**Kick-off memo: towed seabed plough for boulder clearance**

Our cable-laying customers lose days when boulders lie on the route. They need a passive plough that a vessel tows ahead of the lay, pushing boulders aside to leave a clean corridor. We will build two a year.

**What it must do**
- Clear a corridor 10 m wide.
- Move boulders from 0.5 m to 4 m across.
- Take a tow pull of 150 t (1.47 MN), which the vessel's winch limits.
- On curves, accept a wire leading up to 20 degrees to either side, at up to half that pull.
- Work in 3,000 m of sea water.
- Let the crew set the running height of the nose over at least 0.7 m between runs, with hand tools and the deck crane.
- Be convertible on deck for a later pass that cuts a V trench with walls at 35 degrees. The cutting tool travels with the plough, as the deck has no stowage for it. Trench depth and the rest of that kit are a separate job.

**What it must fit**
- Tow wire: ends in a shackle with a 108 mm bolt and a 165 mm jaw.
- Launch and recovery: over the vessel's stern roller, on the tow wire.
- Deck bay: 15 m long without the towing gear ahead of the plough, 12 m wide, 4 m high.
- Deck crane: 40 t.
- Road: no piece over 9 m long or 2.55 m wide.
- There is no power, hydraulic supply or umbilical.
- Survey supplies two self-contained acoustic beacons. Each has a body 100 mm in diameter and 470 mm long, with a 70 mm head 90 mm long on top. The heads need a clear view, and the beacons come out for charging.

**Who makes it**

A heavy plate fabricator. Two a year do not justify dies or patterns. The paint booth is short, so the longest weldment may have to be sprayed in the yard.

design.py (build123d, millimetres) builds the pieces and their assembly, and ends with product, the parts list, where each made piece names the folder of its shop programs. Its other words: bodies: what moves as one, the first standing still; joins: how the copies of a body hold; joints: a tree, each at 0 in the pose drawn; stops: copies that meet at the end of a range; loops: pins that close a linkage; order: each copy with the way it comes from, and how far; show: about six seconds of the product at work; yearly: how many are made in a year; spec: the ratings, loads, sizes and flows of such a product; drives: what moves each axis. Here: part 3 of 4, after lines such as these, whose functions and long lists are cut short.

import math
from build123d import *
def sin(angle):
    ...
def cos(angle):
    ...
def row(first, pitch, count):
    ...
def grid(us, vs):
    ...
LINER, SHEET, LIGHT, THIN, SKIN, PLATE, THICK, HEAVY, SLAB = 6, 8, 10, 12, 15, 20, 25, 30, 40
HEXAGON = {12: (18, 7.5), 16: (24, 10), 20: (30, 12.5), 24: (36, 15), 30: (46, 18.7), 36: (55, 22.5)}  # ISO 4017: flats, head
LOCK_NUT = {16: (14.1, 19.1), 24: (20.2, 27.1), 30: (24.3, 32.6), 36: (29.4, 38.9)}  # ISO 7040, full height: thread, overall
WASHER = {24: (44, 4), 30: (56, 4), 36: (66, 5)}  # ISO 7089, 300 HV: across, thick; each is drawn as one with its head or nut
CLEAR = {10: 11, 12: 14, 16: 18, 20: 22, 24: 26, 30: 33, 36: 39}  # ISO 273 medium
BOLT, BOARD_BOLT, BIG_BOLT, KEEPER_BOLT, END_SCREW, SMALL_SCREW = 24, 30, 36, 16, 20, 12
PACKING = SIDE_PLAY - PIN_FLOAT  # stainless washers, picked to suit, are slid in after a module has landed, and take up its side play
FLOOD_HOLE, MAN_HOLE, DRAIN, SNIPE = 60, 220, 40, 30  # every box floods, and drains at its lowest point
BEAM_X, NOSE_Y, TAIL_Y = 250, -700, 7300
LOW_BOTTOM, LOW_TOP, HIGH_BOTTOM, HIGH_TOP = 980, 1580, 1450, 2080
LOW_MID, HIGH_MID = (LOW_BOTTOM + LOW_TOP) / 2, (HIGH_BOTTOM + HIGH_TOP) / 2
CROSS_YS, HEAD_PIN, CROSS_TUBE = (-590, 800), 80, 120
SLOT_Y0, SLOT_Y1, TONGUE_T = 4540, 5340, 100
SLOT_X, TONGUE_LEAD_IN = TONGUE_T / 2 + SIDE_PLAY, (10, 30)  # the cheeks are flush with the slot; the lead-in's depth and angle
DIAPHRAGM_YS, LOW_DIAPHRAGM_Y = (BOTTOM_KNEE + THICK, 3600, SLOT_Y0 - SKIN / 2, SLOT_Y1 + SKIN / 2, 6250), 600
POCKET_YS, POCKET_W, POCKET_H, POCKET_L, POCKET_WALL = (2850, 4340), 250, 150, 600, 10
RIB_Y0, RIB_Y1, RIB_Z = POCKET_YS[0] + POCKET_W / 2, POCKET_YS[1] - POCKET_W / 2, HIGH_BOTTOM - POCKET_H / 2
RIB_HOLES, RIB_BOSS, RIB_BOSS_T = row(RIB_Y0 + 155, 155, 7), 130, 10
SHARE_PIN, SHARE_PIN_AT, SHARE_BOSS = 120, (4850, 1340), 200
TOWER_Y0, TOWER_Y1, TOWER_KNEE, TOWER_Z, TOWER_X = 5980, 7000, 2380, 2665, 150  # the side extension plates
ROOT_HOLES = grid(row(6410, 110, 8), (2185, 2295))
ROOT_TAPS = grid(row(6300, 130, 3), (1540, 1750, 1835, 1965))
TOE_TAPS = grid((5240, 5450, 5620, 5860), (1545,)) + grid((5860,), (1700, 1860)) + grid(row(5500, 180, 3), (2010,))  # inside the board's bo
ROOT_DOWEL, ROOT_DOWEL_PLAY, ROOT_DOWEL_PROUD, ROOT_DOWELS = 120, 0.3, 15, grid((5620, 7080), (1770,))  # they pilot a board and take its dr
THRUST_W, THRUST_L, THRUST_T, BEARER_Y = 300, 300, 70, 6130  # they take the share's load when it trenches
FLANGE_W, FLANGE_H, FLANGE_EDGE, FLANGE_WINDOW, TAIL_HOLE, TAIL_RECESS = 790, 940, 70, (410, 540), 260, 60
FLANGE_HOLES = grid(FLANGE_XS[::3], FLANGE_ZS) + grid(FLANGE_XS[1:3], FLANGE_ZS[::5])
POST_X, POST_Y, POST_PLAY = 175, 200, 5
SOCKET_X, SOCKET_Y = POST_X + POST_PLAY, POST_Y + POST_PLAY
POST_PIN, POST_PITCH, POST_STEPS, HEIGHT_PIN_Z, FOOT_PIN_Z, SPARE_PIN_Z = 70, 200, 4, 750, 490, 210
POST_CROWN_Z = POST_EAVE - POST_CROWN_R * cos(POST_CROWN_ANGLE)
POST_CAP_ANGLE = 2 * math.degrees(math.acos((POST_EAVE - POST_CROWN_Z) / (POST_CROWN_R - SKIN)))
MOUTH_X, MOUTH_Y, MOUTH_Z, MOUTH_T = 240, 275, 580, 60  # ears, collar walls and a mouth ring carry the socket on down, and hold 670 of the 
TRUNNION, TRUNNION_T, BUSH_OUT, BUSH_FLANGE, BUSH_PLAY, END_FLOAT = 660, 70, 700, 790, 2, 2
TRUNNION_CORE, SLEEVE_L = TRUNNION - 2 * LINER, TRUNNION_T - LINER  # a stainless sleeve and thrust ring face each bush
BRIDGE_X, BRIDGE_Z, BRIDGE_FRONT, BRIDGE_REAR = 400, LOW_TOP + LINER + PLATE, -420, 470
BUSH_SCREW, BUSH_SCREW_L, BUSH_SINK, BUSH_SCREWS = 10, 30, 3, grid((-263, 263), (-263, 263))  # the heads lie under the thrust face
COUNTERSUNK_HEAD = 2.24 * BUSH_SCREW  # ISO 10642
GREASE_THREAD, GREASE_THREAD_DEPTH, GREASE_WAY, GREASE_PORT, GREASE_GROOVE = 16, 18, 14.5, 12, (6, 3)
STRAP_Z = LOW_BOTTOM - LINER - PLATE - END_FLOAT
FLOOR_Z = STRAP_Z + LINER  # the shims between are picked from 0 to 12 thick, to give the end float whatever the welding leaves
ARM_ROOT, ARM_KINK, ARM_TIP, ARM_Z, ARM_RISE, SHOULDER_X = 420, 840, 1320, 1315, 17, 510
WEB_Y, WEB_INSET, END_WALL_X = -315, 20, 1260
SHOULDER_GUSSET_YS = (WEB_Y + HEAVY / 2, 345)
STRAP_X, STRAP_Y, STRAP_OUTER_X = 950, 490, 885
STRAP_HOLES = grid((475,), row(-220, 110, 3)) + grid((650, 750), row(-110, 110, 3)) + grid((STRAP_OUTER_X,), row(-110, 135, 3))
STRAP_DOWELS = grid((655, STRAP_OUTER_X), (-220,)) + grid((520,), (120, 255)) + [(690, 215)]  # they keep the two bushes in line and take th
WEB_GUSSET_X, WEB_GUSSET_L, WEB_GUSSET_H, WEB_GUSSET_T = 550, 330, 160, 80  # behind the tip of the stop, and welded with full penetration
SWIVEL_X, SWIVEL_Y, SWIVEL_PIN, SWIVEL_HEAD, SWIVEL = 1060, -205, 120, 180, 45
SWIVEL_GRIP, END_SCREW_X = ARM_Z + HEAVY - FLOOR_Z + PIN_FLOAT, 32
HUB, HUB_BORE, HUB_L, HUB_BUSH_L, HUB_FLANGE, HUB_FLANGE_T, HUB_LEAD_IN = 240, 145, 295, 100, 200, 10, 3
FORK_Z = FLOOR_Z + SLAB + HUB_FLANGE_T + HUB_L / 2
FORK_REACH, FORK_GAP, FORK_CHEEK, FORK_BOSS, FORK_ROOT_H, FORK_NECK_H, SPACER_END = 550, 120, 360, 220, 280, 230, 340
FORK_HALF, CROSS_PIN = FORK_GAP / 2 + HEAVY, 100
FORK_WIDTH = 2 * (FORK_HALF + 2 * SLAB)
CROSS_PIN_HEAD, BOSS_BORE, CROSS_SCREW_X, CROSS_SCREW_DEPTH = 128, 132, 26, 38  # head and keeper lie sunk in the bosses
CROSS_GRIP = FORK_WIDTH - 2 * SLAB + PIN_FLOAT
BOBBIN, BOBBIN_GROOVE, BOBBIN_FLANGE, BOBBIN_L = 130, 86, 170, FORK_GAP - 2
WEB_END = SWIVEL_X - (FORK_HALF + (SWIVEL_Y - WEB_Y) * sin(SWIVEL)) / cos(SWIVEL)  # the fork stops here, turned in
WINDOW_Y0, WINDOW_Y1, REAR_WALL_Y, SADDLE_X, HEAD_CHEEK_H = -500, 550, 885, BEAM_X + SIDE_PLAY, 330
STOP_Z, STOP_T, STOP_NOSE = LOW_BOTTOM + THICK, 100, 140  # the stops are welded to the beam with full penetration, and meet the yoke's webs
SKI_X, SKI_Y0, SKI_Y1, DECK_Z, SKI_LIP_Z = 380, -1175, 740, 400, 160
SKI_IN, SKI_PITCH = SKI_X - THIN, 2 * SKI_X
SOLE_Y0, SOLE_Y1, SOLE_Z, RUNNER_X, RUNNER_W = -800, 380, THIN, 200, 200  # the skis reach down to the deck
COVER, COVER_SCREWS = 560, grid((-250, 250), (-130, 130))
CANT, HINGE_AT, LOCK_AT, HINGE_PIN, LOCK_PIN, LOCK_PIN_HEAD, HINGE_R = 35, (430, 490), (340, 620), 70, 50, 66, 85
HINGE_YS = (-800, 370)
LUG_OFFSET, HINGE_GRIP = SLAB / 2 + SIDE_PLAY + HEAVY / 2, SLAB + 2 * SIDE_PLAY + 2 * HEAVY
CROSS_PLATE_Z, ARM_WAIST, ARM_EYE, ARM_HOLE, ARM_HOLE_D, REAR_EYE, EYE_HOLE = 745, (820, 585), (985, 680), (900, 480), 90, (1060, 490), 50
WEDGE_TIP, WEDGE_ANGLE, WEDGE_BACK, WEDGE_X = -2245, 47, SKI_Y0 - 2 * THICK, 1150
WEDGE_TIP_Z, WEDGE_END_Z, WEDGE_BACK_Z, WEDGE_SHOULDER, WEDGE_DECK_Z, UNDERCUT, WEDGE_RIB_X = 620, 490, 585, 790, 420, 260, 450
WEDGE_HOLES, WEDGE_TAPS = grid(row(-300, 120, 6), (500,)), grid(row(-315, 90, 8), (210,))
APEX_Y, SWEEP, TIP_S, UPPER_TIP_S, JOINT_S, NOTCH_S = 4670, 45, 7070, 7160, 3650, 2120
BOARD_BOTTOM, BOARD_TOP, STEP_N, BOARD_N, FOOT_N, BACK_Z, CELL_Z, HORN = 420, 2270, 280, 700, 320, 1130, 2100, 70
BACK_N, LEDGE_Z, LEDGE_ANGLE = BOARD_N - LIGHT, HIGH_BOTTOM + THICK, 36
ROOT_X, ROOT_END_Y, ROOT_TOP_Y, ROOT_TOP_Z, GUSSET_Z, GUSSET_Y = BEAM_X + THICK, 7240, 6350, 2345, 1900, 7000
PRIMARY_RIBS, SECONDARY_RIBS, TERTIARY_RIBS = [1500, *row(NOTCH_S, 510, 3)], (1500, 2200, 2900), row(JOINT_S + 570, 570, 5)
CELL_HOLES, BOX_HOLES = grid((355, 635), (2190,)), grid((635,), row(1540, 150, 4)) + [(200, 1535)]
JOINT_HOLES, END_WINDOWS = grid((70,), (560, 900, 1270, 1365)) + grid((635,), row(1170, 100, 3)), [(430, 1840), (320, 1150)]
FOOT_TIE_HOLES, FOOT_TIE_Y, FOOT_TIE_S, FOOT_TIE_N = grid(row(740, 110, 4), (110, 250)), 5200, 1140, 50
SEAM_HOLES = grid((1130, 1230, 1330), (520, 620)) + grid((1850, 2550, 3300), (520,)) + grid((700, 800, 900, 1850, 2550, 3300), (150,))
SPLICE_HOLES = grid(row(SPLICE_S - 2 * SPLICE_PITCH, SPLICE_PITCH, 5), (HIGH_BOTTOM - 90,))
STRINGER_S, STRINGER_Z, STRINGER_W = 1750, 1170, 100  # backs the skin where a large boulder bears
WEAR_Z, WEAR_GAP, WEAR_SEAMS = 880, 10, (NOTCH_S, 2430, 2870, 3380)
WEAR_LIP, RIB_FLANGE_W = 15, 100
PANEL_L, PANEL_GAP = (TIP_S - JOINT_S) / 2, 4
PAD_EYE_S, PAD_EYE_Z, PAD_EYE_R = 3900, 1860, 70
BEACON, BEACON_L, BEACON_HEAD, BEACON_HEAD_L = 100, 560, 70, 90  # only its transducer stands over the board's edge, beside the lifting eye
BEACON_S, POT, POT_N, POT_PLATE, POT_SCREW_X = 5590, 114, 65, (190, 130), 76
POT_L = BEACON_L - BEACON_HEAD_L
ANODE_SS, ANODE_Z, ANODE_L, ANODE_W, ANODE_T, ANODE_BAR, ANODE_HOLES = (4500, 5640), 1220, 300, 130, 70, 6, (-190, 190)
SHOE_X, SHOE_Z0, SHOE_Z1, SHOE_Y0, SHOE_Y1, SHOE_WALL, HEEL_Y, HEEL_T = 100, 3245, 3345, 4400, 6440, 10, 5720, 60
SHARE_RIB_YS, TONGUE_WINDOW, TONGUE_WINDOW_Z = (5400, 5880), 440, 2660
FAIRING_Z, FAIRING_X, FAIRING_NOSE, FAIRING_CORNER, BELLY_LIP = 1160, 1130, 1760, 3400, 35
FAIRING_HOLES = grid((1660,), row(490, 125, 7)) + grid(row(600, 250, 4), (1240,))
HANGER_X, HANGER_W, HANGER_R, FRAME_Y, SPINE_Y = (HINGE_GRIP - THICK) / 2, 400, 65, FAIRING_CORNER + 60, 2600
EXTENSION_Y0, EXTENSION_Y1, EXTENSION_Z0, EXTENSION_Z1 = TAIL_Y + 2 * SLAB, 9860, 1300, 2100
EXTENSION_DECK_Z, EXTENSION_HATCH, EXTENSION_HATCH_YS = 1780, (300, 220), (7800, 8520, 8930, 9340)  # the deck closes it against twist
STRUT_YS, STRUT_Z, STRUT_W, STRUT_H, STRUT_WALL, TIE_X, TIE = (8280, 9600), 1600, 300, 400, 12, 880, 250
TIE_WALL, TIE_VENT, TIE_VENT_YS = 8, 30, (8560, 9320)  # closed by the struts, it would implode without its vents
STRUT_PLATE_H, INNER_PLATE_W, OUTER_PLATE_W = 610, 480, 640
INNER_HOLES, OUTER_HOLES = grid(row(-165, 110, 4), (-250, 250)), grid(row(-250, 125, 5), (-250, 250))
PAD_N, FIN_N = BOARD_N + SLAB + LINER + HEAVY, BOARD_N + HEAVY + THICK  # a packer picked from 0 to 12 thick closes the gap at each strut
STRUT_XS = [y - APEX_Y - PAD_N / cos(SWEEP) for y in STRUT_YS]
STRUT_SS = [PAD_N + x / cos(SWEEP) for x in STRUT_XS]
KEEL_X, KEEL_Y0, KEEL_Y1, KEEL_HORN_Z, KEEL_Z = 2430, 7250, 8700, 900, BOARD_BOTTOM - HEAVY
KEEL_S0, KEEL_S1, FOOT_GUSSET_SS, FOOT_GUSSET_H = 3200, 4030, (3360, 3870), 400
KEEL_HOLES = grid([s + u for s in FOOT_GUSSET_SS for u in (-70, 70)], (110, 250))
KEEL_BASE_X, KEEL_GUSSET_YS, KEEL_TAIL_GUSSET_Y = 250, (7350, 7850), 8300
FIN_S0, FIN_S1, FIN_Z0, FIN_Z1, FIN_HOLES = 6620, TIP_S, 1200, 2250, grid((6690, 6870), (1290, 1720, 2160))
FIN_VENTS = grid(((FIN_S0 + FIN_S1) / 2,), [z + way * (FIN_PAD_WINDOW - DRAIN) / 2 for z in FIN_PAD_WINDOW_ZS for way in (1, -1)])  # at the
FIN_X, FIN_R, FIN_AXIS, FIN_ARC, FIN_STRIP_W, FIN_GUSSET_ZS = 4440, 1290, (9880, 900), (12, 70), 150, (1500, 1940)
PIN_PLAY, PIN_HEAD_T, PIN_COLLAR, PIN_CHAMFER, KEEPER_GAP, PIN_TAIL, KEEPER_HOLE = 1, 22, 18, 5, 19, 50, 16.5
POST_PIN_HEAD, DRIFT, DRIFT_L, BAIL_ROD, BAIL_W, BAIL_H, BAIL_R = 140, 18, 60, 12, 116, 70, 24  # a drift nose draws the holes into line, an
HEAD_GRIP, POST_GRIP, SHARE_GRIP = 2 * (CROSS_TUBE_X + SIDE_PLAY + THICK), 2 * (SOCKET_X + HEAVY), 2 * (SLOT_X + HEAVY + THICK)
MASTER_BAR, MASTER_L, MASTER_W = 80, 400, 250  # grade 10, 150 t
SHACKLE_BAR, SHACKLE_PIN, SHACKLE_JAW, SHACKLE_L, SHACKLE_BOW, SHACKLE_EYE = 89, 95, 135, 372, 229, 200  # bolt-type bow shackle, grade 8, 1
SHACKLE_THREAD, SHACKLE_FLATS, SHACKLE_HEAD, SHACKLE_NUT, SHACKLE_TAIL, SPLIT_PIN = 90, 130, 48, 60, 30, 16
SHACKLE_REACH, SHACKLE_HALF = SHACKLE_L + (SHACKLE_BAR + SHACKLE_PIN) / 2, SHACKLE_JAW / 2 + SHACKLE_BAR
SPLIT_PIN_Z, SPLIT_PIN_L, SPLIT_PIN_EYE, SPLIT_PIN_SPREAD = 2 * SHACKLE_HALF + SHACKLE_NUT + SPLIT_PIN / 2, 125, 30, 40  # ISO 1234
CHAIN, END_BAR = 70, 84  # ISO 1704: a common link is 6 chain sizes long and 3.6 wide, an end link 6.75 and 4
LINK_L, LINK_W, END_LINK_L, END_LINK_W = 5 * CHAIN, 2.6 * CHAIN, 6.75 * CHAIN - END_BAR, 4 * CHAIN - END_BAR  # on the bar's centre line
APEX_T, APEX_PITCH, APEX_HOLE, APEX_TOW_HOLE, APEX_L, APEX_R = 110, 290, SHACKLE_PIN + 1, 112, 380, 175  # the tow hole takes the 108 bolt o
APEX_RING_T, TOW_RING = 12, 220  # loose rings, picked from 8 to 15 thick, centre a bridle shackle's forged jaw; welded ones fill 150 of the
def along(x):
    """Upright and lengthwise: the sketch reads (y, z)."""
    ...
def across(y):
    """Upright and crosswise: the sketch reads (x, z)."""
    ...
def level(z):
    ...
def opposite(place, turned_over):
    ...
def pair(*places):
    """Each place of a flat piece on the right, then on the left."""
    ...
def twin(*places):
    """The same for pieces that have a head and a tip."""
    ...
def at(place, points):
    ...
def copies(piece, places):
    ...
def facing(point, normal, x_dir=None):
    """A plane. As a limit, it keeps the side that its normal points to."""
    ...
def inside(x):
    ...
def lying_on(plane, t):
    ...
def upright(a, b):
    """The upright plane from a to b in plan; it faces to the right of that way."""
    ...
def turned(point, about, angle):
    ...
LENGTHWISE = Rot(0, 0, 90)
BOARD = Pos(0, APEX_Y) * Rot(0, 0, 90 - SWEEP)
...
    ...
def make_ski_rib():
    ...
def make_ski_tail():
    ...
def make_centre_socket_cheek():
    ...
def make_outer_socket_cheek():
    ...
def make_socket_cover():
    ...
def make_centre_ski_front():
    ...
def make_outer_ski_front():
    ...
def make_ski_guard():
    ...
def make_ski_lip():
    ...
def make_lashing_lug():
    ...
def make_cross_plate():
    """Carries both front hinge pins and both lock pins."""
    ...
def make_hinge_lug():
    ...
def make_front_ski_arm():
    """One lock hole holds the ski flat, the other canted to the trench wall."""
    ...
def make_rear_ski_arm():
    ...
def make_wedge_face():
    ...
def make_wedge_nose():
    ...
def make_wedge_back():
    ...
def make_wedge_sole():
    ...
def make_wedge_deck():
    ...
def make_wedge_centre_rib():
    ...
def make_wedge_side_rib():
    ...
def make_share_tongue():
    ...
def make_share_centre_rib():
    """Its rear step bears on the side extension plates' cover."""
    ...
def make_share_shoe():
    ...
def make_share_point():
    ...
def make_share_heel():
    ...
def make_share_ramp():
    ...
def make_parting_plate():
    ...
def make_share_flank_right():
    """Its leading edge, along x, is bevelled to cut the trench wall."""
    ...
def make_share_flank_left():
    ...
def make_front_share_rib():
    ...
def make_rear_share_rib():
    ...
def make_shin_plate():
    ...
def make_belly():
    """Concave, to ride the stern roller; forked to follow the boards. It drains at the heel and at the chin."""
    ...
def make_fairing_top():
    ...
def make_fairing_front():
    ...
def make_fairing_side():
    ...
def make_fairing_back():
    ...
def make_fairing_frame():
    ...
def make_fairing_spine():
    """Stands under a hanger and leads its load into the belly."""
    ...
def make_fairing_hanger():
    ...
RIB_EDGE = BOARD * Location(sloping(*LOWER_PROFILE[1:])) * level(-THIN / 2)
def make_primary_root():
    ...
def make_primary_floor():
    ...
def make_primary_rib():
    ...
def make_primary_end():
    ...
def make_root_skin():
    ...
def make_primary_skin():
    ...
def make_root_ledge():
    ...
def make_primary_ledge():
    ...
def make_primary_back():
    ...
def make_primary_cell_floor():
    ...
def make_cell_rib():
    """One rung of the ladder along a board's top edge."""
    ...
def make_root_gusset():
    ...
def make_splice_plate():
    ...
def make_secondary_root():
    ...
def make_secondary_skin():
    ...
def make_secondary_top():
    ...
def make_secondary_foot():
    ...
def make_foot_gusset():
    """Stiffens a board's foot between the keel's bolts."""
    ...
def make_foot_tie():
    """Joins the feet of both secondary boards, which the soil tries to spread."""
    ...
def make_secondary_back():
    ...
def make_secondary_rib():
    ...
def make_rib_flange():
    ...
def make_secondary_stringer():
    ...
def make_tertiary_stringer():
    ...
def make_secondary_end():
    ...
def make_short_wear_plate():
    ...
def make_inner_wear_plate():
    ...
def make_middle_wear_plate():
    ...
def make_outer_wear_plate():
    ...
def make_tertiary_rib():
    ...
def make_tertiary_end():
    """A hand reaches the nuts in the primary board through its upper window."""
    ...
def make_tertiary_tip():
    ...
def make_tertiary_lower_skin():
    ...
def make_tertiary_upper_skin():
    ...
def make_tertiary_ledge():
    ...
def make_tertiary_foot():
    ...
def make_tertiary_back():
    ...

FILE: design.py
def make_pad_eye():
    with BuildPart() as part:
        with BuildSketch():
            centre = (STEP_N - PAD_EYE_R, PAD_EYE_Z)
            lug(centre, PAD_EYE_R - 5, (STEP_N, PAD_EYE_Z - 110), (STEP_N, PAD_EYE_Z + 110))
            holes(EYE_HOLE, centre)
        extrude(amount=THICK / 2, both=True)
    return part.part


def make_beacon_pot():
    return ring(POT, POT - 2 * LINER, POT_L - SKIN)


def pot_plate(t, bore, screw=None):
    with BuildPart() as part:
        with BuildSketch():
            Rectangle(*POT_PLATE)
            holes(bore, (0, 0))
            if screw:
                holes(screw, (-POT_SCREW_X, 0), (POT_SCREW_X, 0))
        extrude(amount=t / 2, both=True)
    return part.part


def make_pot_floor():
    return pot_plate(SHEET, DRAIN)


def make_pot_collar():
    return pot_plate(SKIN, POT - 2 * LINER, SMALL_SCREW)


def make_beacon_keeper():
    """Centres the beacon's neck and holds its shoulder down; two screws on top free it for charging."""
    return pot_plate(SHEET, BEACON_HEAD + PIN_PLAY, CLEAR[SMALL_SCREW])


# ---- Chassis extension and bracing ----
def make_extension_side():
    with BuildPart() as part:
        with BuildSketch():
            box(EXTENSION_Y0, EXTENSION_Y1, EXTENSION_Z0, EXTENSION_Z1)
            holes(CLEAR[BOLT], *[(y + u, STRUT_Z + v) for y in STRUT_YS for u, v in INNER_HOLES])
            holes(FLOOD_HOLE, *grid([y - FLOOD_HOLE for y in STRUT_YS], [STRUT_Z + way * (STRUT_H / 2 - STRUT_WALL - FLOOD_HOLE / 2) for way in (1, -1)]))
        extrude(amount=PLATE / 2, both=True)
    return part.part


def make_extension_floor():
    with BuildPart() as part:
        with BuildSketch():
            box(PLATE - BEAM_X, BEAM_X - PLATE, EXTENSION_Y0, EXTENSION_Y1)
            holes(2 * FLOOD_HOLE, *grid((0,), [y + way * 150 for y in STRUT_YS for way in (1, -1)]))
        extrude(amount=THIN / 2, both=True)
    return part.part


def make_extension_diaphragm():
    with BuildPart() as part:
        with BuildSketch():
            box(PLATE - BEAM_X, BEAM_X - PLATE, EXTENSION_Z0 + THIN, EXTENSION_DECK_Z)
            holes(2 * FLOOD_HOLE, (0, STRUT_Z))
        extrude(amount=SKIN / 2, both=True)
    return part.part


def make_extension_deck():
    with BuildPart() as part:
        with BuildSketch():
            box(PLATE - BEAM_X, BEAM_X - PLATE, EXTENSION_Y0, STRUT_YS[1] + SKIN / 2)
            with Locations(*grid((0,), EXTENSION_HATCH_YS)):
                SlotOverall(*EXTENSION_HATCH, rotation=90, mode=Mode.SUBTRACT)
        extrude(amount=THIN / 2, both=True)
    return part.part


def make_extension_end():
    with BuildPart() as part:
        with BuildSketch():
            box(PLATE - BEAM_X, BEAM_X - PLATE, EXTENSION_Z0 + THIN, EXTENSION_Z1)
        extrude(amount=LIGHT / 2, both=True)
    return part.part


def strut(end):
    """Mitred to the board."""
    with BuildPart() as part:
        add(hollow_section(STRUT_W, STRUT_H, STRUT_WALL, ROOT_X, end + STRUT_W))
        split(bisect_by=facing((end, 0, 0), (-cos(SWEEP), sin(SWEEP), 0)))
    return part.part


def make_front_strut():
    return strut(STRUT_XS[0])


def make_rear_strut():
    return strut(STRUT_XS[1])


def make_strut_tie():
    with BuildPart() as part:
        add(hollow_section(TIE, TIE, TIE_WALL, STRUT_YS[0] + STRUT_W / 2, STRUT_YS[1] - STRUT_W / 2))
        with BuildSketch():
            with Locations(*grid(TIE_VENT_YS, (0,))):
                Circle(TIE_VENT / 2)
        extrude(amount=-TIE, mode=Mode.SUBTRACT)
    return part.part


def make_inner_strut_plate():
    """Its window reaches the strut's floor, which drains into the extension."""
    with BuildPart() as part:
        with BuildSketch():
            Rectangle(INNER_PLATE_W, STRUT_PLATE_H)
            RectangleRounded(STRUT_W - 2 * STRUT_WALL, STRUT_H - 2 * STRUT_WALL, 2 * STRUT_WALL, mode=Mode.SUBTRACT)
            holes(CLEAR[BOLT], *INNER_HOLES)
        extrude(amount=THICK / 2, both=True)
    return part.part


def make_outer_strut_plate():
    with BuildPart() as part:
        with BuildSketch():
            Rectangle(OUTER_PLATE_W, STRUT_PLATE_H)
            holes(MAN_HOLE, (0, 0))
            holes(CLEAR[BOARD_BOLT], *OUTER_HOLES)
        extrude(amount=HEAVY / 2, both=True)
    return part.part


# ---- Keels and recovery fins ----
def make_keel_plate():
    with BuildPart() as part:
        with BuildSketch():
            face = APEX_Y + KEEL_X - SLAB / 2
            outline((KEEL_Y0, 0), (KEEL_Y1 - 250, 0), (KEEL_Y1, KEEL_Z), (face, KEEL_Z), (face, KEEL_HORN_Z), (face - SLAB, KEEL_HORN_Z), (face - THICK, KEEL_Z - THICK))
        extrude(amount=SLAB / 2, both=True)
    return part.part


def make_keel_mount():
    """Is screwed from above under two boards' feet, and runs back along the keel to hold its tail sideways."""
    with BuildPart() as part:
        with BuildSketch():
            waist, tail = (KEEL_BASE_X, KEEL_GUSSET_YS[1] + PLATE), (KEEL_BASE_X / 3, KEEL_Y1)
            outline(on_board(KEEL_S0, FOOT_N), on_board(KEEL_S0, 0), on_board(KEEL_S1, 0), on_board(KEEL_S1, FOOT_N), *[(KEEL_X + x, y) for x, y in (waist, tail)], *[(KEEL_X - x, y) for x, y in (tail, waist)])
            holes(BOARD_BOLT, *[on_board(*point) for point in KEEL_HOLES])
        extrude(amount=HEAVY / 2, both=True)
    return part.part


def keel_gusset(size):
    with BuildPart() as part:
        with BuildSketch():
            outline((0, 0), (size, 0), (size, -PLATE), (PLATE, -1.2 * size), (0, -1.2 * size))
        extrude(amount=PLATE / 2, both=True)
    return part.part


def make_large_keel_gusset():
    return keel_gusset(KEEL_BASE_X - SLAB)


def make_small_keel_gusset():
    return keel_gusset(KEEL_BASE_X / 2)


def make_fin_foot():
    with BuildPart() as part:
        with BuildSketch():
            outline((FIN_S0, FIN_Z0), (FIN_S1, FIN_Z0), (FIN_S1, BOARD_TOP + HORN), (FIN_S1 - 60, BOARD_TOP + HORN), (FIN_S1 - 140, FIN_Z1), (FIN_S0, FIN_Z1))
            holes(CLEAR[BOLT], *FIN_HOLES)
            holes(DRAIN, *FIN_VENTS)
        extrude(amount=THICK / 2, both=True)
    return part.part


def make_fin_plate():
    with BuildPart() as part:
        with BuildSketch():
            root = APEX_Y + FIN_N / cos(SWEEP) + FIN_X + PLATE / 2
            disc(2 * FIN_R, FIN_AXIS)
            outline((root, FIN_Z0), (FIN_AXIS[0] + FIN_R, FIN_AXIS[1] + 200), (FIN_AXIS[0] + FIN_R, FIN_AXIS[1] + FIN_R), (root, FIN_AXIS[1] + FIN_R), mode=Mode.INTERSECT)
        extrude(amount=PLATE / 2, both=True)
    return part.part


def make_fin_strip():
    return rolled(FIN_R, FIN_ARC[1] - FIN_ARC[0], SKIN, FIN_STRIP_W)


def make_fin_gusset():
    with BuildPart() as part:
        with BuildSketch():
            bounded(level(0), SKIN, FIN_FOOT_BACK, inside(FIN_X - PLATE / 2), upright((FIN_X - 280, APEX_Y + FIN_N / cos(SWEEP) + FIN_X - 280), (FIN_X, FIN_AXIS[0] + 700)))
        extrude(amount=SKIN / 2, both=True)
    return part.part


# ---- Pins and the apex plate ----
def make_head_pin():
    return keyed_pin(keyed_profile(HEAD_PIN, HEAD_GRIP), HEAD_GRIP)


POST_PIN_PROFILE = pin_profile(POST_PIN, POST_PIN_HEAD, POST_GRIP + 2 * KEEPER_GAP + DRIFT_L, nose=(DRIFT, DRIFT_L))


def make_post_pin():
    return keyed_pin(POST_PIN_PROFILE, POST_GRIP)


def make_pin_bail():
    with BuildPart() as part:
        with BuildLine(Plane.XZ):
            FilletPolyline((-BAIL_W / 2, 0), (-BAIL_W / 2, BAIL_H), (BAIL_W / 2, BAIL_H), (BAIL_W / 2, 0), radius=BAIL_R)
        with BuildSketch():
            disc(BAIL_ROD, (-BAIL_W / 2, 0))
        sweep()
    return part.part


def make_share_pin():
    return keyed_pin(keyed_profile(SHARE_PIN, SHARE_GRIP), SHARE_GRIP)


def make_hinge_pin():
    return keyed_pin(keyed_profile(HINGE_PIN, HINGE_GRIP), HINGE_GRIP)


def make_lock_pin():
    return keyed_pin(keyed_profile(LOCK_PIN, HINGE_GRIP), HINGE_GRIP)


def make_head_pin_collar():
    return collar(HEAD_PIN)


def make_share_pin_collar():
    return collar(SHARE_PIN)


def make_hinge_pin_collar():
    """Also keeps the pin in the post's foot."""
    return collar(HINGE_PIN)


def make_hinge_washer():
    return ring(RIB_BOSS, HINGE_PIN, PACKING)


def make_head_washer():
    return ring(CROSS_TUBE, HEAD_PIN, PACKING)


def make_share_washer():
    return ring(SHARE_BOSS, SHARE_PIN, PACKING)


def make_apex_plate():
    """Two holes for the bridle's shackles and one for the tow wire's."""
    with BuildPart() as part:
        with BuildSketch():
            corners = [(-APEX_PITCH / 2, 0), (0, -APEX_L), (APEX_PITCH / 2, 0)]
            outline(*corners)
            offset(amount=APEX_R)
            holes(APEX_HOLE, corners[0], corners[2])
            holes(APEX_TOW_HOLE, corners[1])
        extrude(amount=APEX_T / 2, both=True)
    return part.part


def make_apex_ring():
    return ring(SHACKLE_EYE, APEX_HOLE, APEX_RING_T)


def make_tow_ring():
    return ring(TOW_RING, APEX_TOW_HOLE, PLATE)


# ---- Bought parts ----
def washer_t(d):
    return WASHER.get(d, (0, 0))[1]


def hexagon(d, height):
    """A head or a nut, on its washer."""
    if d in WASHER:
        Cylinder(WASHER[d][0] / 2, washer_t(d), align=(Align.CENTER, Align.CENTER, Align.MIN))
    with BuildSketch(Plane.XY.offset(washer_t(d))) as flats_across:
        RegularPolygon(HEXAGON[d][0] / 2, 6, major_radius=False)
    extrude(flats_across.sketch, amount=height)


def make_bolt(d, length):
    with BuildPart() as part:
        hexagon(d, HEXAGON[d][1])
        Cylinder(d / 2, length - washer_t(d), align=(Align.CENTER, Align.CENTER, Align.MAX))
    return part.part


def make_nut(d):
    with BuildPart() as part:
        hexagon(d, LOCK_NUT[d][0])
        Cylinder(0.47 * HEXAGON[d][0], washer_t(d) + LOCK_NUT[d][1], align=(Align.CENTER, Align.CENTER, Align.MIN))
        Hole(d / 2)
    return part.part


def make_bush_screw():
    with BuildPart() as part:
        head = (COUNTERSUNK_HEAD - BUSH_SCREW) / 2
        Cone(BUSH_SCREW / 2, COUNTERSUNK_HEAD / 2, head, align=(Align.CENTER, Align.CENTER, Align.MAX))
        Cylinder(BUSH_SCREW / 2, BUSH_SCREW_L, align=(Align.CENTER, Align.CENTER, Align.MAX))
        with BuildSketch():
            RegularPolygon(3, 6, major_radius=False)
        extrude(amount=-4, mode=Mode.SUBTRACT)
    return part.part


def make_grease_nipple():
    with BuildPart() as part:
        with BuildSketch():
            RegularPolygon(8.5, 6, major_radius=False)
        extrude(amount=5)
        Cylinder(8, 11, align=(Align.CENTER, Align.CENTER, Align.MIN))
        Cylinder(GREASE_THREAD / 2, 8, align=(Align.CENTER, Align.CENTER, Align.MAX))
    return part.part


def make_anode():
    with BuildPart() as part:
        with BuildSketch():
            Rectangle(2 * ANODE_HOLES[1] + 50, 50)
            holes(CLEAR[KEEPER_BOLT], *grid(ANODE_HOLES, (0,)))
        extrude(amount=ANODE_BAR)
        with BuildSketch():
            Rectangle(ANODE_L, ANODE_W)
        extrude(amount=ANODE_T, taper=10)
    return part.part


def make_beacon():
    with BuildPart() as part:
        Cylinder(BEACON / 2, POT_L, align=(Align.CENTER, Align.CENTER, Align.MIN))
        Cylinder(BEACON_HEAD / 2, BEACON_L, align=(Align.CENTER, Align.CENTER, Align.MIN))
        fillet(part.edges().sort_by(Axis.Z)[-1], 0.4 * BEACON_HEAD)
    return part.part


def make_master_link():
    return oval_ring(MASTER_L + MASTER_BAR, MASTER_W + MASTER_BAR, MASTER_BAR)


def make_chain_link():
    with BuildPart() as part:
        add(oval_ring(LINK_L, LINK_W, CHAIN))
        with Locations(Pos(LINK_L / 2, 0, 0) * Rot(90, 0, 0)):
            Cylinder(CHAIN / 3, LINK_W)
    return part.part


def make_end_link():
    return oval_ring(END_LINK_L, END_LINK_W, END_BAR)


def make_shackle_bow():
    """Along x from its crown; the bolt lies along y."""
    with BuildPart() as part:
        r, eye = (SHACKLE_BOW + SHACKLE_BAR) / 2, (SHACKLE_REACH - 0.4 * SHACKLE_EYE, (SHACKLE_JAW + SHACKLE_BAR) / 2 + 1)
        with BuildLine():
            waist = [turned((0, 0), (r, 0), way * 99) for way in (-1, 1)]
            ThreePointArc(waist[0], (0, 0), waist[1])
            for point, way in zip(waist, (1, -1)):
                TangentArc(point, (eye[0], way * eye[1]), tangent=(cos(9), -way * sin(9)))
        with BuildSketch(Plane.XZ):
            disc(SHACKLE_BAR - 3)
        sweep()
        with Locations(*[Pos(SHACKLE_REACH, way * (SHACKLE_JAW + SHACKLE_BAR) / 2) * Rot(90, 0, 0) for way in (-1, 1)]):
            Cylinder(SHACKLE_EYE / 2, SHACKLE_BAR)
            Cylinder(SHACKLE_PIN / 2 + 1, 2 * SHACKLE_BAR, mode=Mode.SUBTRACT)
    return part.part


def make_shackle_bolt():
    with BuildPart() as part:
        with BuildSketch():
            RegularPolygon(SHACKLE_FLATS / 2, 6, major_radius=False)
        extrude(amount=SHACKLE_HEAD)
        Cylinder(SHACKLE_PIN / 2, 2 * SHACKLE_HALF - 2, align=(Align.CENTER, Align.CENTER, Align.MAX))
        Cylinder(SHACKLE_THREAD / 2, 2 * SHACKLE_HALF + SHACKLE_NUT + SHACKLE_TAIL, align=(Align.CENTER, Align.CENTER, Align.MAX))
        cross_hole(SPLIT_PIN, -SPLIT_PIN_Z)
    return part.part


def make_shackle_nut():
    with BuildPart() as part:
        with BuildSketch():
            RegularPolygon(SHACKLE_FLATS / 2, 6, major_radius=False)
            holes(SHACKLE_THREAD, (0, 0))
        extrude(amount=SHACKLE_NUT)
    return part.part


def make_split_pin():
    """Along -z from its eye, with its legs spread beyond the bolt."""
    r, spread = SPLIT_PIN / 2 - 0.3, SHACKLE_THREAD - 0.5
    with BuildPart() as part:
        with Locations(Pos(0, 0, SPLIT_PIN_EYE / 2) * Rot(90, 0, 0)):
            Cylinder(SPLIT_PIN_EYE / 2, SPLIT_PIN)
            Cylinder(SPLIT_PIN_EYE / 2 - r, SPLIT_PIN, mode=Mode.SUBTRACT)
        with Locations((0, 0, r / 2)):
            Cylinder(r, spread + r / 2, align=(Align.CENTER, Align.CENTER, Align.MAX))
        for way in (0, 180):
            with BuildSketch(Plane.XY.offset(-spread).rotated((0, 0, way))):
                Circle(r)
                split(bisect_by=Plane.YZ)
            extrude(amount=SPLIT_PIN_L - spread, dir=(cos(way) * sin(SPLIT_PIN_SPREAD), 0, -cos(SPLIT_PIN_SPREAD)))
    return part.part


# ---- The pose on deck ----
SPLAY, LINK_DIP = (12, -8), (60, 55)  # right, left: the forks' turn toward +x, the master links' droop
APEX_AT, APEX_TURN, APEX_SHACKLE_TURN = (45, -6875, SHACKLE_HALF + SHACKLE_HEAD), 3, (-28, 8)
LINK_PLAY, SHACKLE_PLAY, KINK_PLAY = (9, 5), (9, 6), 0.35
RUNS = (1, 1, 1, 1, 1, 1, 2, 3, 3, 3, 2, 2, 1)  # the rings of a leg that lie in one line, from the master link's shackle on
LAY = [  # each run's turn toward +x, dip and twist
    [(13, 44, 1), (10, 59, 9), (-6, 45, 7), (-9, 11, 9), (-11, -1, 9), (-7, 5, 8), (-3, 0, 8), (-21, 0, 6), (-11, 0, 6), (-13, -1, 6), (-9, 1, 8), (2, -1, 12), (-6, -17, 6)],
    [(-15, 39, 13), (-9, 59, -1), (27, 49, 3), (30, 23, 1), (28, 0, 2), (21, 1, 1), (27, -1, 4), (20, 0, 10), (13, -1, 8), (3, 0, 11), (-10, 0, 11), (-1, -1, 11), (12, -16, 7)],
]
STUD_LINKS = sum(RUNS) - 3
RINGS = [(MASTER_L + MASTER_BAR, MASTER_BAR, MASTER_BAR), (SHACKLE_REACH, SHACKLE_BAR, SHACKLE_PIN), (END_LINK_L, END_BAR, END_BAR),  # length, rear bar, front bar
         *[(LINK_L, CHAIN, CHAIN)] * STUD_LINKS, (END_LINK_L, END_BAR, END_BAR)]
FORKS = [Pos(way * SWIVEL_X, SWIVEL_Y, FORK_Z) * Rot(0, 0, splay - 90) for way, splay in zip((1, -1), SPLAY)]
FORK_EYES = [fork * Pos(FORK_REACH, 0, 0) for fork in FORKS]
MASTER_LINKS = [eye * Rot(0, dip, 0) * Pos(-(BOBBIN + MASTER_BAR) / 2, 0, 0) * Rot(90, 0, 0) for eye, dip in zip(FORK_EYES, LINK_DIP)]


def leg(side):
    """The places of one leg's rings from its master link on."""
    places = [MASTER_LINKS[side]]
    for count, (turn, dip, twist) in zip(RUNS, LAY[side]):
        way = Vector(cos(dip) * sin(turn), -cos(dip) * cos(turn), -sin(dip))
        for k in range(count):
            (length, _, front), (_, rear, _) = RINGS[len(places) - 1:len(places) + 1]
            last = Plane(places[-1])
            angle = 0 if k else last.x_dir.get_angle(way)
            gap = (front + rear) / 2 + (SHACKLE_PLAY[len(places) - 1] if len(places) < 3 else LINK_PLAY[side] + KINK_PLAY * angle)
            place = places[-1] * Pos(length - gap, 0, 0) * Rot(90, 0, 0)
            if angle:
                axis = last.x_dir.cross(way).normalized()
                pivot = place.position + last.x_dir * gap * (1 - axis.dot(last.z_dir) ** 2)
                place = Pos(pivot) * Location((0, 0, 0), axis, angle) * Pos(-pivot) * place * Rot(twist, 0, 0)
            places.append(place)
    return places


LEGS = [leg(0), leg(1)]
APEX = Pos(*APEX_AT) * Rot(0, 0, APEX_TURN)
SHACKLES = [LEGS[0][1], LEGS[1][1]] + [APEX * Pos(way * APEX_PITCH / 2, 0, 0) * Rot(0, 0, turn - APEX_TURN - 90) * Pos(-SHACKLE_REACH, 0, 0) * Rot(90, 0, 0) for way, turn in zip((1, -1), APEX_SHACKLE_TURN)]
SHACKLE_BOLTS = [place * Pos(SHACKLE_REACH, 0, 0) * Rot(90, 0, 0) * level(SHACKLE_HALF) for place in SHACKLES]

# ---- Where the pins and bolts sit: z points out of each head ----
OVER = Rot(180, 0, 0)
SKIS = [Pos(x, 0, 0) for x in (0, SKI_PITCH, -SKI_PITCH)]
UPRIGHT = Rot(0, 0, 90)  # stands a pin's keeper hole upright
HEAD_PINS = [along(HEAD_GRIP / 2) * Pos(y, LOW_MID) * UPRIGHT for y in CROSS_YS]
HEIGHT_PIN, FOOT_PIN = along(POST_GRIP / 2) * Pos(0, HEIGHT_PIN_Z) * Rot(0, 0, 180), along(POST_GRIP / 2) * Pos(0, FOOT_PIN_Z)
SHARE_PIN_PLACE = along(SHARE_GRIP / 2) * Pos(*SHARE_PIN_AT)
HINGE_PINS = twin(*[across(y - HINGE_GRIP / 2) * Pos(*HINGE_AT) for y in HINGE_YS]) + [along(HINGE_GRIP / 2) * Pos(RIB_HOLES[0], RIB_Z)]
LOCK_PINS = twin(across(HINGE_YS[0] - HINGE_GRIP / 2) * Pos(*LOCK_AT))
SWIVELS = [Pos(way * SWIVEL_X, SWIVEL_Y, ARM_Z + HEAVY) for way in (1, -1)]
BUSHES = [level(BRIDGE_Z), level(STRAP_Z) * Rot(0, 180, 0)]
BEAM_FACES = [level(LOW_TOP), level(LOW_BOTTOM) * OVER]
NIPPLES = [place * level(HEAVY) for place in SWIVELS] + [across(BRIDGE_FRONT) * Pos(0, BRIDGE_Z + SLAB / 2), across(-STRAP_Y) * Pos(0, STRAP_Z - SLAB / 2)]
BOSSES = [eye * across(way * (FORK_WIDTH - SLAB) / 2) for eye in FORK_EYES for way in (1, -1)]
CROSS_PINS = [eye * Rot(way * 90, 0, 0) * level(FORK_WIDTH / 2 - SLAB) for eye, way in zip(FORK_EYES, (1, -1))]
POT_TOP = BOARD * Pos(BEACON_S, BOARD_N + POT_N, BOARD_TOP)
RIB_FLANGE_SS = (*SECONDARY_RIBS, *TERTIARY_RIBS, TIP_S - RIB_FLANGE_W / 2)


def over(places):
    return [place * OVER for place in places]


def tails(pins, grip):
    return [pin * level(-grip - KEEPER_GAP) for pin in pins]


def washers(pins, grip, *depths):
    """Packing washers, each that deep from either end of a pin's grip."""
    return [pin * level(z) for pin in pins for depth in depths for z in (-depth - PACKING / 2, depth + PACKING / 2 - grip)]


def keepers(pins, d, grip):
    """Where a cross bolt bears on a round of diameter d."""
    return [tail * along(d / 2) for tail in tails(pins, grip)]


def collar_bolts(pins, d, grip, length):
    return KEEPER_BOLT, length, d + 2 * PIN_COLLAR, keepers(pins, d + 2 * PIN_COLLAR, grip)


def nuts(name):
    d, _, grip, places = BOLTED[name]
    return copies(make_nut(d), over([place * level(-grip) for place in places]))


def bolts(name):
    d, length, _, places = BOLTED[name]
    return copies(make_bolt(d, length), places)


# name: thread, length, grip between the washers (None: into a tapped hole), places
BOLTED = {
    "Flange": (BIG_BOLT, 140, 2 * SLAB, over(at(across(EXTENSION_Y0), FLANGE_HOLES))),
    "Strap": (BIG_BOLT, 90, None, twin(*over(at(level(STRAP_Z - SLAB), STRAP_HOLES)))),
    "Cross pin": (KEEPER_BOLT, 40, None, over([p for pin in CROSS_PINS for p in at(pin * level(-CROSS_GRIP - SKIN), grid((-CROSS_SCREW_X, CROSS_SCREW_X), (0,)))])),
    "Keeper": (END_SCREW, 45, None, twin(*over(at(Pos(SWIVEL_X, SWIVEL_Y, ARM_Z + HEAVY - SWIVEL_GRIP - SKIN), grid((-END_SCREW_X, END_SCREW_X), (0,)))))),
    "Cover": (SMALL_SCREW, 20, None, twin(*at(SKIS[1] * level(DECK_Z + SHEET), COVER_SCREWS))),
    "Wedge": (BOLT, 100, 2 * THICK, at(across(WEDGE_BACK), WEDGE_HOLES)),
    "Wedge foot": (BOLT, 55, None, at(across(WEDGE_BACK), WEDGE_TAPS)),
    "Root": (BOLT, 90, THICK + PLATE, twin(*at(along(ROOT_X), ROOT_HOLES))),
    "Beam": (BOLT, 55, None, twin(*at(along(ROOT_X), ROOT_TAPS + TOE_TAPS))),
    "Seam": (BOLT, 50, None, twin(*over(at(BOARD * level(HIGH_BOTTOM - PLATE), SEAM_HOLES)))),
    "Splice": (BOLT, 80, PLATE + LIGHT, twin(*over(at(BOARD * across(BOARD_N + PLATE), SPLICE_HOLES)))),
    "Foot tie": (BOLT, 80, SKIN + PLATE, twin(*over(at(BOARD * level(BOARD_BOTTOM - SKIN), FOOT_TIE_HOLES)))),
    "Joint": (BOARD_BOLT, 100, 2 * THICK, twin(*at(BOARD * along(JOINT_S + THICK), CELL_HOLES + JOINT_HOLES + BOX_HOLES))),
    "Fairing": (BOARD_BOLT, 90, PLATE + SKIN, twin(*at(BOARD * across(-PLATE), FAIRING_HOLES))),
    "Strut": (BOLT, 90, THICK + PLATE, twin(*[p for y in STRUT_YS for p in at(along(ROOT_X) * Pos(y, STRUT_Z), INNER_HOLES)])),
    "Pad": (BOARD_BOLT, 75, None, twin(*over([p for s in STRUT_SS for p in at(BOARD * across(PAD_N) * Pos(s, STRUT_Z), OUTER_HOLES)]))),
    "Keel": (BOARD_BOLT, 50, None, twin(*at(BOARD * level(BOARD_BOTTOM + PLATE), KEEL_HOLES))),
    "Beacon": (SMALL_SCREW, 25, None, twin(*at(POT_TOP * level(SHEET), grid((-POT_SCREW_X, POT_SCREW_X), (0,))))),
    "Fin": (BOLT, 55, None, twin(*over(at(BOARD * across(FIN_N), FIN_HOLES)))),
    "Anode": (KEEPER_BOLT, 45, ANODE_BAR + LIGHT, twin(*over(at(BOARD * across(BOARD_N + ANODE_BAR), [(s + u, ANODE_Z) for s in ANODE_SS for u in ANODE_HOLES])))),
    "Head pin": collar_bolts(HEAD_PINS, HEAD_PIN, HEAD_GRIP, 140),
    "Height pin": (KEEPER_BOLT, 100, POST_PIN - PIN_PLAY, keepers([HEIGHT_PIN], POST_PIN - PIN_PLAY, POST_GRIP)),
    "Lock pin": (KEEPER_BOLT, 80, LOCK_PIN - PIN_PLAY, keepers(LOCK_PINS, LOCK_PIN - PIN_PLAY, HINGE_GRIP)),
    "Foot pin": collar_bolts([FOOT_PIN], POST_PIN, POST_GRIP, 130),
    "Share pin": collar_bolts([SHARE_PIN_PLACE], SHARE_PIN, SHARE_GRIP, 180),
    "Hinge pin": collar_bolts(HINGE_PINS, HINGE_PIN, HINGE_GRIP, 130),
}

if __name__ == "__main__":
    assembly = Compound(children=[
        *copies(make_beam_side(), pair(along(BEAM_X - THICK / 2))),  # Beam side
        LENGTHWISE * make_beam_top(),  # Beam top
        LENGTHWISE * make_beam_bottom(),  # Beam bottom
        *copies(make_low_diaphragm(), [across(y) * Pos(0, LOW_MID) for y in (NOSE_Y + SKIN / 2, LOW_DIAPHRAGM_Y)]),  # Low diaphragm
        *copies(make_diaphragm(), [across(y) * Pos(0, HIGH_MID) for y in DIAPHRAGM_YS]),  # Diaphragm

        across(TAIL_Y - TAIL_RECESS) * Pos(0, HIGH_MID) * make_tail_diaphragm(),  # Tail diaphragm
        *copies(make_socket_wall(), [across(way * (SOCKET_Y + SLAB / 2)) * Pos(0, LOW_MID) for way in (-1, 1)]),  # Socket wall
        *copies(make_socket_liner(), pair(along(SOCKET_X + THICK / 2) * Pos(0, LOW_MID))),  # Socket liner
        *copies(make_slot_wall(), pair(along(SLOT_X + PLATE / 2))),  # Slot wall
        *copies(make_cross_tube(), at(along(0), grid(CROSS_YS, (LOW_MID,)))),  # Cross tube
        *copies(make_root_dowel(), twin(*at(along(BEAM_X), ROOT_DOWELS))),  # Root dowel
        *copies(make_trunnion(), [face * level(TRUNNION_T / 2) for face in BEAM_FACES]),  # Trunnion
        *copies(make_thrust_ring(), [face * level(LINER / 2) for face in BEAM_FACES]),  # Thrust ring
        *copies(make_trunnion_sleeve(), [face * level(LINER + SLEEVE_L / 2) * Rot(90, 0, 0) for face in BEAM_FACES]),  # Trunnion sleeve
        *copies(make_post_ear(), pair(along(SOCKET_X + HEAVY / 2))),  # Post ear
        *copies(make_collar_wall(), [across(way * (SOCKET_Y + HEAVY / 2)) for way in (-1, 1)]),  # Collar wall
        level(MOUTH_Z + MOUTH_T / 2) * make_mouth_ring(),  # Mouth ring
        *copies(make_steering_stop(), pair(level(STOP_Z + STOP_T / 2))),  # Steering stop
        level(STOP_Z + STOP_T / 2) * make_stop_rib(),  # Stop rib
        *copies(make_fork_pocket(), [Pos(0, y, RIB_Z) for y in POCKET_YS]),  # Fork pocket
        along(0) * make_roller_rib(),  # Roller rib
        *copies(make_rib_boss(), pair(*at(along((HEAVY + RIB_BOSS_T) / 2), grid(RIB_HOLES, (RIB_Z,))))),  # Rib boss
        *copies(make_share_cheek(), pair(along(SLOT_X + HEAVY / 2))),  # Share cheek
        *copies(make_share_boss(), pair(along(SLOT_X + HEAVY + THICK / 2) * Pos(*SHARE_PIN_AT))),  # Share boss
        *copies(make_cheek_tab(), pair(CHEEK_TAB)),  # Cheek tab
        Location() * make_side_extension_right(),  # Side extension right
        Location() * make_side_extension_left(),  # Side extension left
        level(TOWER_Z + SKIN / 2) * make_side_extension_cover(),  # Side extension cover
        across(TOWER_Y0 - SKIN / 2) * make_side_extension_front(),  # Side extension front
        across(BEARER_Y) * make_share_bearer(),  # Share bearer
        level(HIGH_TOP + THRUST_T / 2) * make_thrust_block(),  # Thrust block
        *copies(make_flange(), [across(TAIL_Y + SLAB / 2), across(EXTENSION_Y0 - SLAB / 2)]),  # Flange
        *copies(make_ridge_plate(), pair(lying_on(RIDGE, THIN))),  # Ridge plate
        lying_on(HIP, THIN) * make_ridge_hip(),  # Ridge hip
        *copies(make_throat_plate(), pair(THROAT)),  # Throat plate
        LENGTHWISE * make_hood(),  # Hood
        across(WINDOW_Y0 - PLATE / 2) * make_front_bulkhead(),  # Front bulkhead
        across(WINDOW_Y1 + PLATE / 2) * make_rear_bulkhead(),  # Rear bulkhead
        across(REAR_WALL_Y + PLATE / 2) * make_rear_wall(),  # Rear wall
        *copies(make_front_head_cheek(), pair(along((HEAD_GRIP - THICK) / 2) * Pos(0, LOW_MID))),  # Front head cheek
        *copies(make_rear_head_cheek(), pair(along((HEAD_GRIP - THICK) / 2) * Pos(0, LOW_MID))),  # Rear head cheek
        *copies(make_head_pin(), HEAD_PINS),  # Head pin
        *copies(make_head_pin_collar(), tails(HEAD_PINS, HEAD_GRIP)),  # Head pin collar
        *copies(make_head_washer(), washers(HEAD_PINS, HEAD_GRIP, THICK)),  # Head washer
        level(BRIDGE_Z + SLAB / 2) * make_yoke_bridge(),  # Yoke bridge
        level(STRAP_Z - SLAB / 2) * make_yoke_strap(),  # Yoke strap
        *copies(make_strap_shim(), pair(level(STRAP_Z + LINER / 2))),  # Strap shim
        *copies(make_strap_dowel(), twin(*over(at(level(FLOOR_Z + SLAB), STRAP_DOWELS)))),  # Strap dowel
        *copies(make_yoke_shoulder(), pair(lying_on(SHOULDER, HEAVY))),  # Yoke shoulder
        *copies(make_shoulder_gusset(), pair(*[across(y) for y in SHOULDER_GUSSET_YS])),  # Shoulder gusset
        Location() * make_arm_top_right(),  # Arm top right
        Location() * make_arm_top_left(),  # Arm top left
        *copies(make_arm_floor(), pair(level(FLOOR_Z + SLAB / 2))),  # Arm floor
        *copies(make_front_web(), pair(across(WEB_Y + HEAVY / 2))),  # Front web
        *copies(make_web_gusset(), pair(along(WEB_GUSSET_X) * Pos(WEB_Y + HEAVY, FLOOR_Z + SLAB))),  # Web gusset
        *copies(make_rear_web(), pair(lying_on(REAR_WEB, HEAVY))),  # Rear web
        *copies(make_pocket_wall(), pair(along(WEB_END - THICK / 2))),  # Pocket wall
        *copies(make_arm_end_wall(), pair(along(END_WALL_X + THICK / 2))),  # Arm end wall
        *copies(make_steering_bush(), BUSHES),  # Steering bush
        *copies(make_bush_screw(), [p for bush in BUSHES for p in at(bush * level(BUSH_SINK - PLATE) * OVER, BUSH_SCREWS)]),  # Bush screw
        *copies(make_swivel_pin(), SWIVELS),  # Swivel pin
        *copies(make_grease_nipple(), NIPPLES),  # Grease nipple
        *copies(make_swivel_keeper(), [place * level(-SWIVEL_GRIP - SKIN / 2) for place in SWIVELS]),  # Swivel keeper
        *copies(make_keeper_stop(), pair(Pos(SWIVEL_X, SWIVEL_Y, FLOOR_Z - PLATE / 2))),  # Keeper stop
        *copies(make_fork_hub(), FORKS),  # Fork hub
        *copies(make_fork_spacer(), [fork * across(0) for fork in FORKS]),  # Fork spacer
        *copies(make_fork_side(), [fork * across(way * (FORK_HALF - HEAVY / 2)) for way in (1, -1) for fork in FORKS]),  # Fork side
        *copies(make_fork_cheek(), [eye * across(way * (FORK_HALF + SLAB / 2)) for way in (1, -1) for eye in FORK_EYES]),  # Fork cheek
        *copies(make_fork_boss(), BOSSES),  # Fork boss
        *copies(make_swivel_bush(), [fork * end * level(HUB_L / 2) for end in (Location(), OVER) for fork in FORKS]),  # Swivel bush
        *copies(make_cross_pin(), CROSS_PINS),  # Cross pin
        *copies(make_cross_pin_keeper(), [pin * level(-CROSS_GRIP - SKIN / 2) for pin in CROSS_PINS]),  # Cross pin keeper
        *copies(make_link_bobbin(), [eye * across(0) for eye in FORK_EYES]),  # Link bobbin
        *copies(make_post_side(), pair(along(POST_X - THICK / 2))),  # Post side
        *copies(make_post_face(), [across(way * (POST_Y - SLAB / 2)) for way in (-1, 1)]),  # Post face
        Pos(0, 0, POST_CROWN_Z) * LENGTHWISE * Rot(0, POST_CAP_ANGLE / 2 - 90, 0) * make_post_cap(),  # Post cap
        *copies(make_foot_packer(), [across(way * (POST_Y + POST_PLAY / 2)) for way in (-1, 1)]),  # Foot packer
        *copies(make_post_pin(), [HEIGHT_PIN, FOOT_PIN]),  # Post pin
        HEIGHT_PIN * level(PIN_HEAD_T) * make_pin_bail(),  # Pin bail
        *copies(make_ski_sole(), [ski * LENGTHWISE for ski in SKIS]),  # Ski sole
        *copies(make_ski_runner(), [ski * Pos(x, 0, SOLE_Z / 2) for ski in SKIS for x in (RUNNER_X, -RUNNER_X)]),  # Ski runner
        *copies(make_ski_side(), [ski * along(way * (SKI_X - THIN / 2)) for ski in SKIS for way in (1, -1)]),  # Ski side
        *copies(make_ski_deck(), [ski * level(DECK_Z - THIN / 2) for ski in SKIS]),  # Ski deck
        *copies(make_ski_rib(), [ski * across(way * (SOCKET_Y + SKIN / 2)) for ski in SKIS for way in (-1, 1)]),  # Ski rib
        *copies(make_ski_tail(), [ski * across(SKI_Y1 + THIN / 2) for ski in SKIS]),  # Ski tail
        *copies(make_centre_socket_cheek(), pair(along(SOCKET_X + HEAVY / 2))),  # Centre socket cheek
        *copies(make_outer_socket_cheek(), pair(*[SKIS[1] * along(way * (SOCKET_X + HEAVY / 2)) for way in (1, -1)])),  # Outer socket cheek
        *copies(make_socket_cover(), pair(SKIS[1] * level(DECK_Z + SHEET / 2))),  # Socket cover
        across(SKI_Y0 - THICK / 2) * make_centre_ski_front(),  # Centre ski front
        *copies(make_outer_ski_front(), pair(across(SKI_Y0 - PLATE / 2))),  # Outer ski front
        *copies(make_ski_guard(), pair(lying_on(GUARD, THIN))),  # Ski guard
        *copies(make_ski_lip(), pair(level(SKI_LIP_Z + THIN / 2))),  # Ski lip
        *copies(make_lashing_lug(), pair(level(SKI_LIP_Z + THICK / 2))),  # Lashing lug
        *copies(make_cross_plate(), [across(HINGE_YS[0] + way * LUG_OFFSET) for way in (-1, 1)]),  # Cross plate
        *copies(make_hinge_lug(), pair(*[across(HINGE_YS[1] + way * LUG_OFFSET) for way in (-1, 1)])),  # Hinge lug
        *copies(make_front_ski_arm(), pair(across(HINGE_YS[0]))),  # Front ski arm
        *copies(make_rear_ski_arm(), pair(across(HINGE_YS[1]))),  # Rear ski arm
        *copies(make_hinge_pin(), HINGE_PINS),  # Hinge pin
        *copies(make_hinge_pin_collar(), tails(HINGE_PINS, HINGE_GRIP) + tails([FOOT_PIN], POST_GRIP)),  # Hinge pin collar
        *copies(make_hinge_washer(), washers(HINGE_PINS[:4], HINGE_GRIP, HEAVY) + washers(HINGE_PINS[4:], HINGE_GRIP, THICK) + washers([FOOT_PIN], POST_GRIP, HEAVY, HEAVY + PACKING)),  # Hinge washer
        *copies(make_lock_pin(), LOCK_PINS),  # Lock pin
        *copies(make_wedge_face(), pair(lying_on(WEDGE, PLATE))),  # Wedge face
        lying_on(WEDGE_NOSE, PLATE) * make_wedge_nose(),  # Wedge nose
        across(WEDGE_BACK + THICK / 2) * make_wedge_back(),  # Wedge back
        level(SKI_LIP_Z + THIN / 2) * make_wedge_sole(),  # Wedge sole
        level(WEDGE_DECK_Z - THIN / 2) * make_wedge_deck(),  # Wedge deck
        along(0) * make_wedge_centre_rib(),  # Wedge centre rib
        *copies(make_wedge_side_rib(), pair(along(WEDGE_RIB_X))),  # Wedge side rib
        along(0) * make_share_tongue(),  # Share tongue
        *copies(make_share_centre_rib(), pair(along((TONGUE_T + PLATE) / 2))),  # Share centre rib
        level((SHOE_Z0 + SHOE_Z1) / 2) * LENGTHWISE * make_share_shoe(),  # Share shoe
        along(0) * make_share_point(),  # Share point
        level(SHOE_Z1 + HEEL_T / 2) * make_share_heel(),  # Share heel
        lying_on(RAMP, PLATE) * make_share_ramp(),  # Share ramp
        *copies(make_parting_plate(), pair(lying_on(PARTING, PLATE))),  # Parting plate
        FLANK_PLACE * make_share_flank_right(),  # Share flank right
        opposite(FLANK_PLACE, False) * make_share_flank_left(),  # Share flank left
        *copies(make_front_share_rib(), pair(across(SHARE_RIB_YS[0]))),  # Front share rib
        *copies(make_rear_share_rib(), pair(across(SHARE_RIB_YS[1]))),  # Rear share rib
        *copies(make_shin_plate(), pair(lying_on(SHIN, THIN))),  # Shin plate
        SHARE_PIN_PLACE * make_share_pin(),  # Share pin
        *copies(make_share_pin_collar(), tails([SHARE_PIN_PLACE], SHARE_GRIP)),  # Share pin collar
        *copies(make_share_washer(), washers([SHARE_PIN_PLACE], SHARE_GRIP, THICK + HEAVY)),  # Share washer
        LENGTHWISE * make_belly(),  # Belly
        level(FAIRING_Z - THIN / 2) * make_fairing_top(),  # Fairing top
        *copies(make_fairing_front(), pair(lying_on(FAIRING_FRONT, -THIN))),  # Fairing front
        *copies(make_fairing_side(), pair(along(FAIRING_X - THIN / 2))),  # Fairing side
        *copies(make_fairing_back(), pair(lying_on(BOARD_FACE, PLATE))),  # Fairing back
        *copies(make_fairing_frame(), pair(across(FRAME_Y))),  # Fairing frame
        *copies(make_fairing_spine(), pair(along(HANGER_X))),  # Fairing spine
        *copies(make_fairing_hanger(), pair(along(HANGER_X))),  # Fairing hanger
        *copies(make_primary_root(), pair(along(BEAM_X + THICK / 2))),  # Primary root
        *copies(make_primary_floor(), pair(BOARD * level(HIGH_BOTTOM + THICK / 2))),  # Primary floor
        *copies(make_primary_rib(), pair(*[BOARD * along(s) for s in PRIMARY_RIBS])),  # Primary rib
        *copies(make_primary_end(), pair(BOARD * along(JOINT_S - THICK / 2))),  # Primary end
        *copies(make_root_skin(), pair(THROAT)),  # Root skin
        *copies(make_primary_skin(), pair(THROAT)),  # Primary skin
        *copies(make_root_ledge(), pair(LEDGE)),  # Root ledge
        *copies(make_primary_ledge(), pair(LEDGE)),  # Primary ledge
        *copies(make_primary_back(), pair(BOARD * across(BACK_N + LIGHT / 2))),  # Primary back
        *copies(make_primary_cell_floor(), pair(BOARD * level(CELL_Z + SHEET / 2))),  # Primary cell floor
        *copies(make_cell_rib(), pair(*[BOARD * along(s) for s in PRIMARY_RIBS])),  # Primary cell rib
        *copies(make_root_gusset(), pair(level(GUSSET_Z))),  # Root gusset
        *copies(make_splice_plate(), pair(BOARD * across(BOARD_N + PLATE / 2))),  # Splice plate
        *copies(make_secondary_root(), pair(along(ROOT_X - SKIN / 2))),  # Secondary root
        *copies(make_secondary_skin(), pair(BOARD * across(SKIN / 2))),  # Secondary skin
        *copies(make_secondary_top(), pair(BOARD * level(HIGH_BOTTOM - PLATE / 2))),  # Secondary top
        *copies(make_secondary_foot(), pair(BOARD * level(BOARD_BOTTOM + PLATE / 2))),  # Secondary foot
        *copies(make_secondary_back(), pair(BOARD * across(BACK_N + LIGHT / 2))),  # Secondary back
        *copies(make_secondary_stringer(), pair(BOARD * level(STRINGER_Z))),  # Secondary stringer
        *copies(make_secondary_rib(), pair(*[BOARD * along(s) for s in SECONDARY_RIBS])),  # Secondary rib
        *copies(make_rib_flange(), pair(*at(RIB_EDGE, grid(RIB_FLANGE_SS, (0,))))),  # Rib flange
        *copies(make_secondary_end(), pair(BOARD * along(JOINT_S - THICK / 2))),  # Secondary end
        *copies(make_foot_gusset(), pair(*[BOARD * along(s) for s in FOOT_GUSSET_SS])),  # Foot gusset
        level(BOARD_BOTTOM - SKIN / 2) * make_foot_tie(),  # Foot tie
        *copies(make_short_wear_plate(), pair(BOARD * across(-THIN / 2) * Pos(WEAR_SEAMS[0], 0))),  # Short wear plate
        *copies(make_inner_wear_plate(), pair(BOARD * across(-THIN / 2) * Pos(WEAR_SEAMS[1], 0))),  # Inner wear plate
        *copies(make_middle_wear_plate(), pair(BOARD * across(-THIN / 2) * Pos(WEAR_SEAMS[2], 0))),  # Middle wear plate
        *copies(make_outer_wear_plate(), pair(*at(BOARD * across(-THIN / 2), grid(row(JOINT_S, PANEL_L, 2), (0,))))),  # Outer wear plate
        *copies(make_tertiary_stringer(), pair(BOARD * level(STRINGER_Z))),  # Tertiary stringer
        *copies(make_tertiary_rib(), pair(*[BOARD * along(s) for s in TERTIARY_RIBS])),  # Tertiary rib
        *copies(make_tertiary_end(), pair(BOARD * along(JOINT_S + THICK / 2))),  # Tertiary end
        *copies(make_tertiary_tip(), pair(BOARD * along(TIP_S - THIN / 2))),  # Tertiary tip
        *copies(make_tertiary_lower_skin(), pair(*at(BOARD * across(SKIN / 2), grid(row(JOINT_S, PANEL_L + PANEL_GAP / 2, 2), (0,))))),  # Tertiary lower skin
        *copies(make_tertiary_upper_skin(), pair(THROAT)),  # Tertiary upper skin
        *copies(make_tertiary_ledge(), pair(LEDGE)),  # Tertiary ledge
        *copies(make_tertiary_foot(), pair(BOARD * level(BOARD_BOTTOM + PLATE / 2))),  # Tertiary foot
        *copies(make_tertiary_back(), pair(BOARD * across(BACK_N + LIGHT / 2))),  # Tertiary back
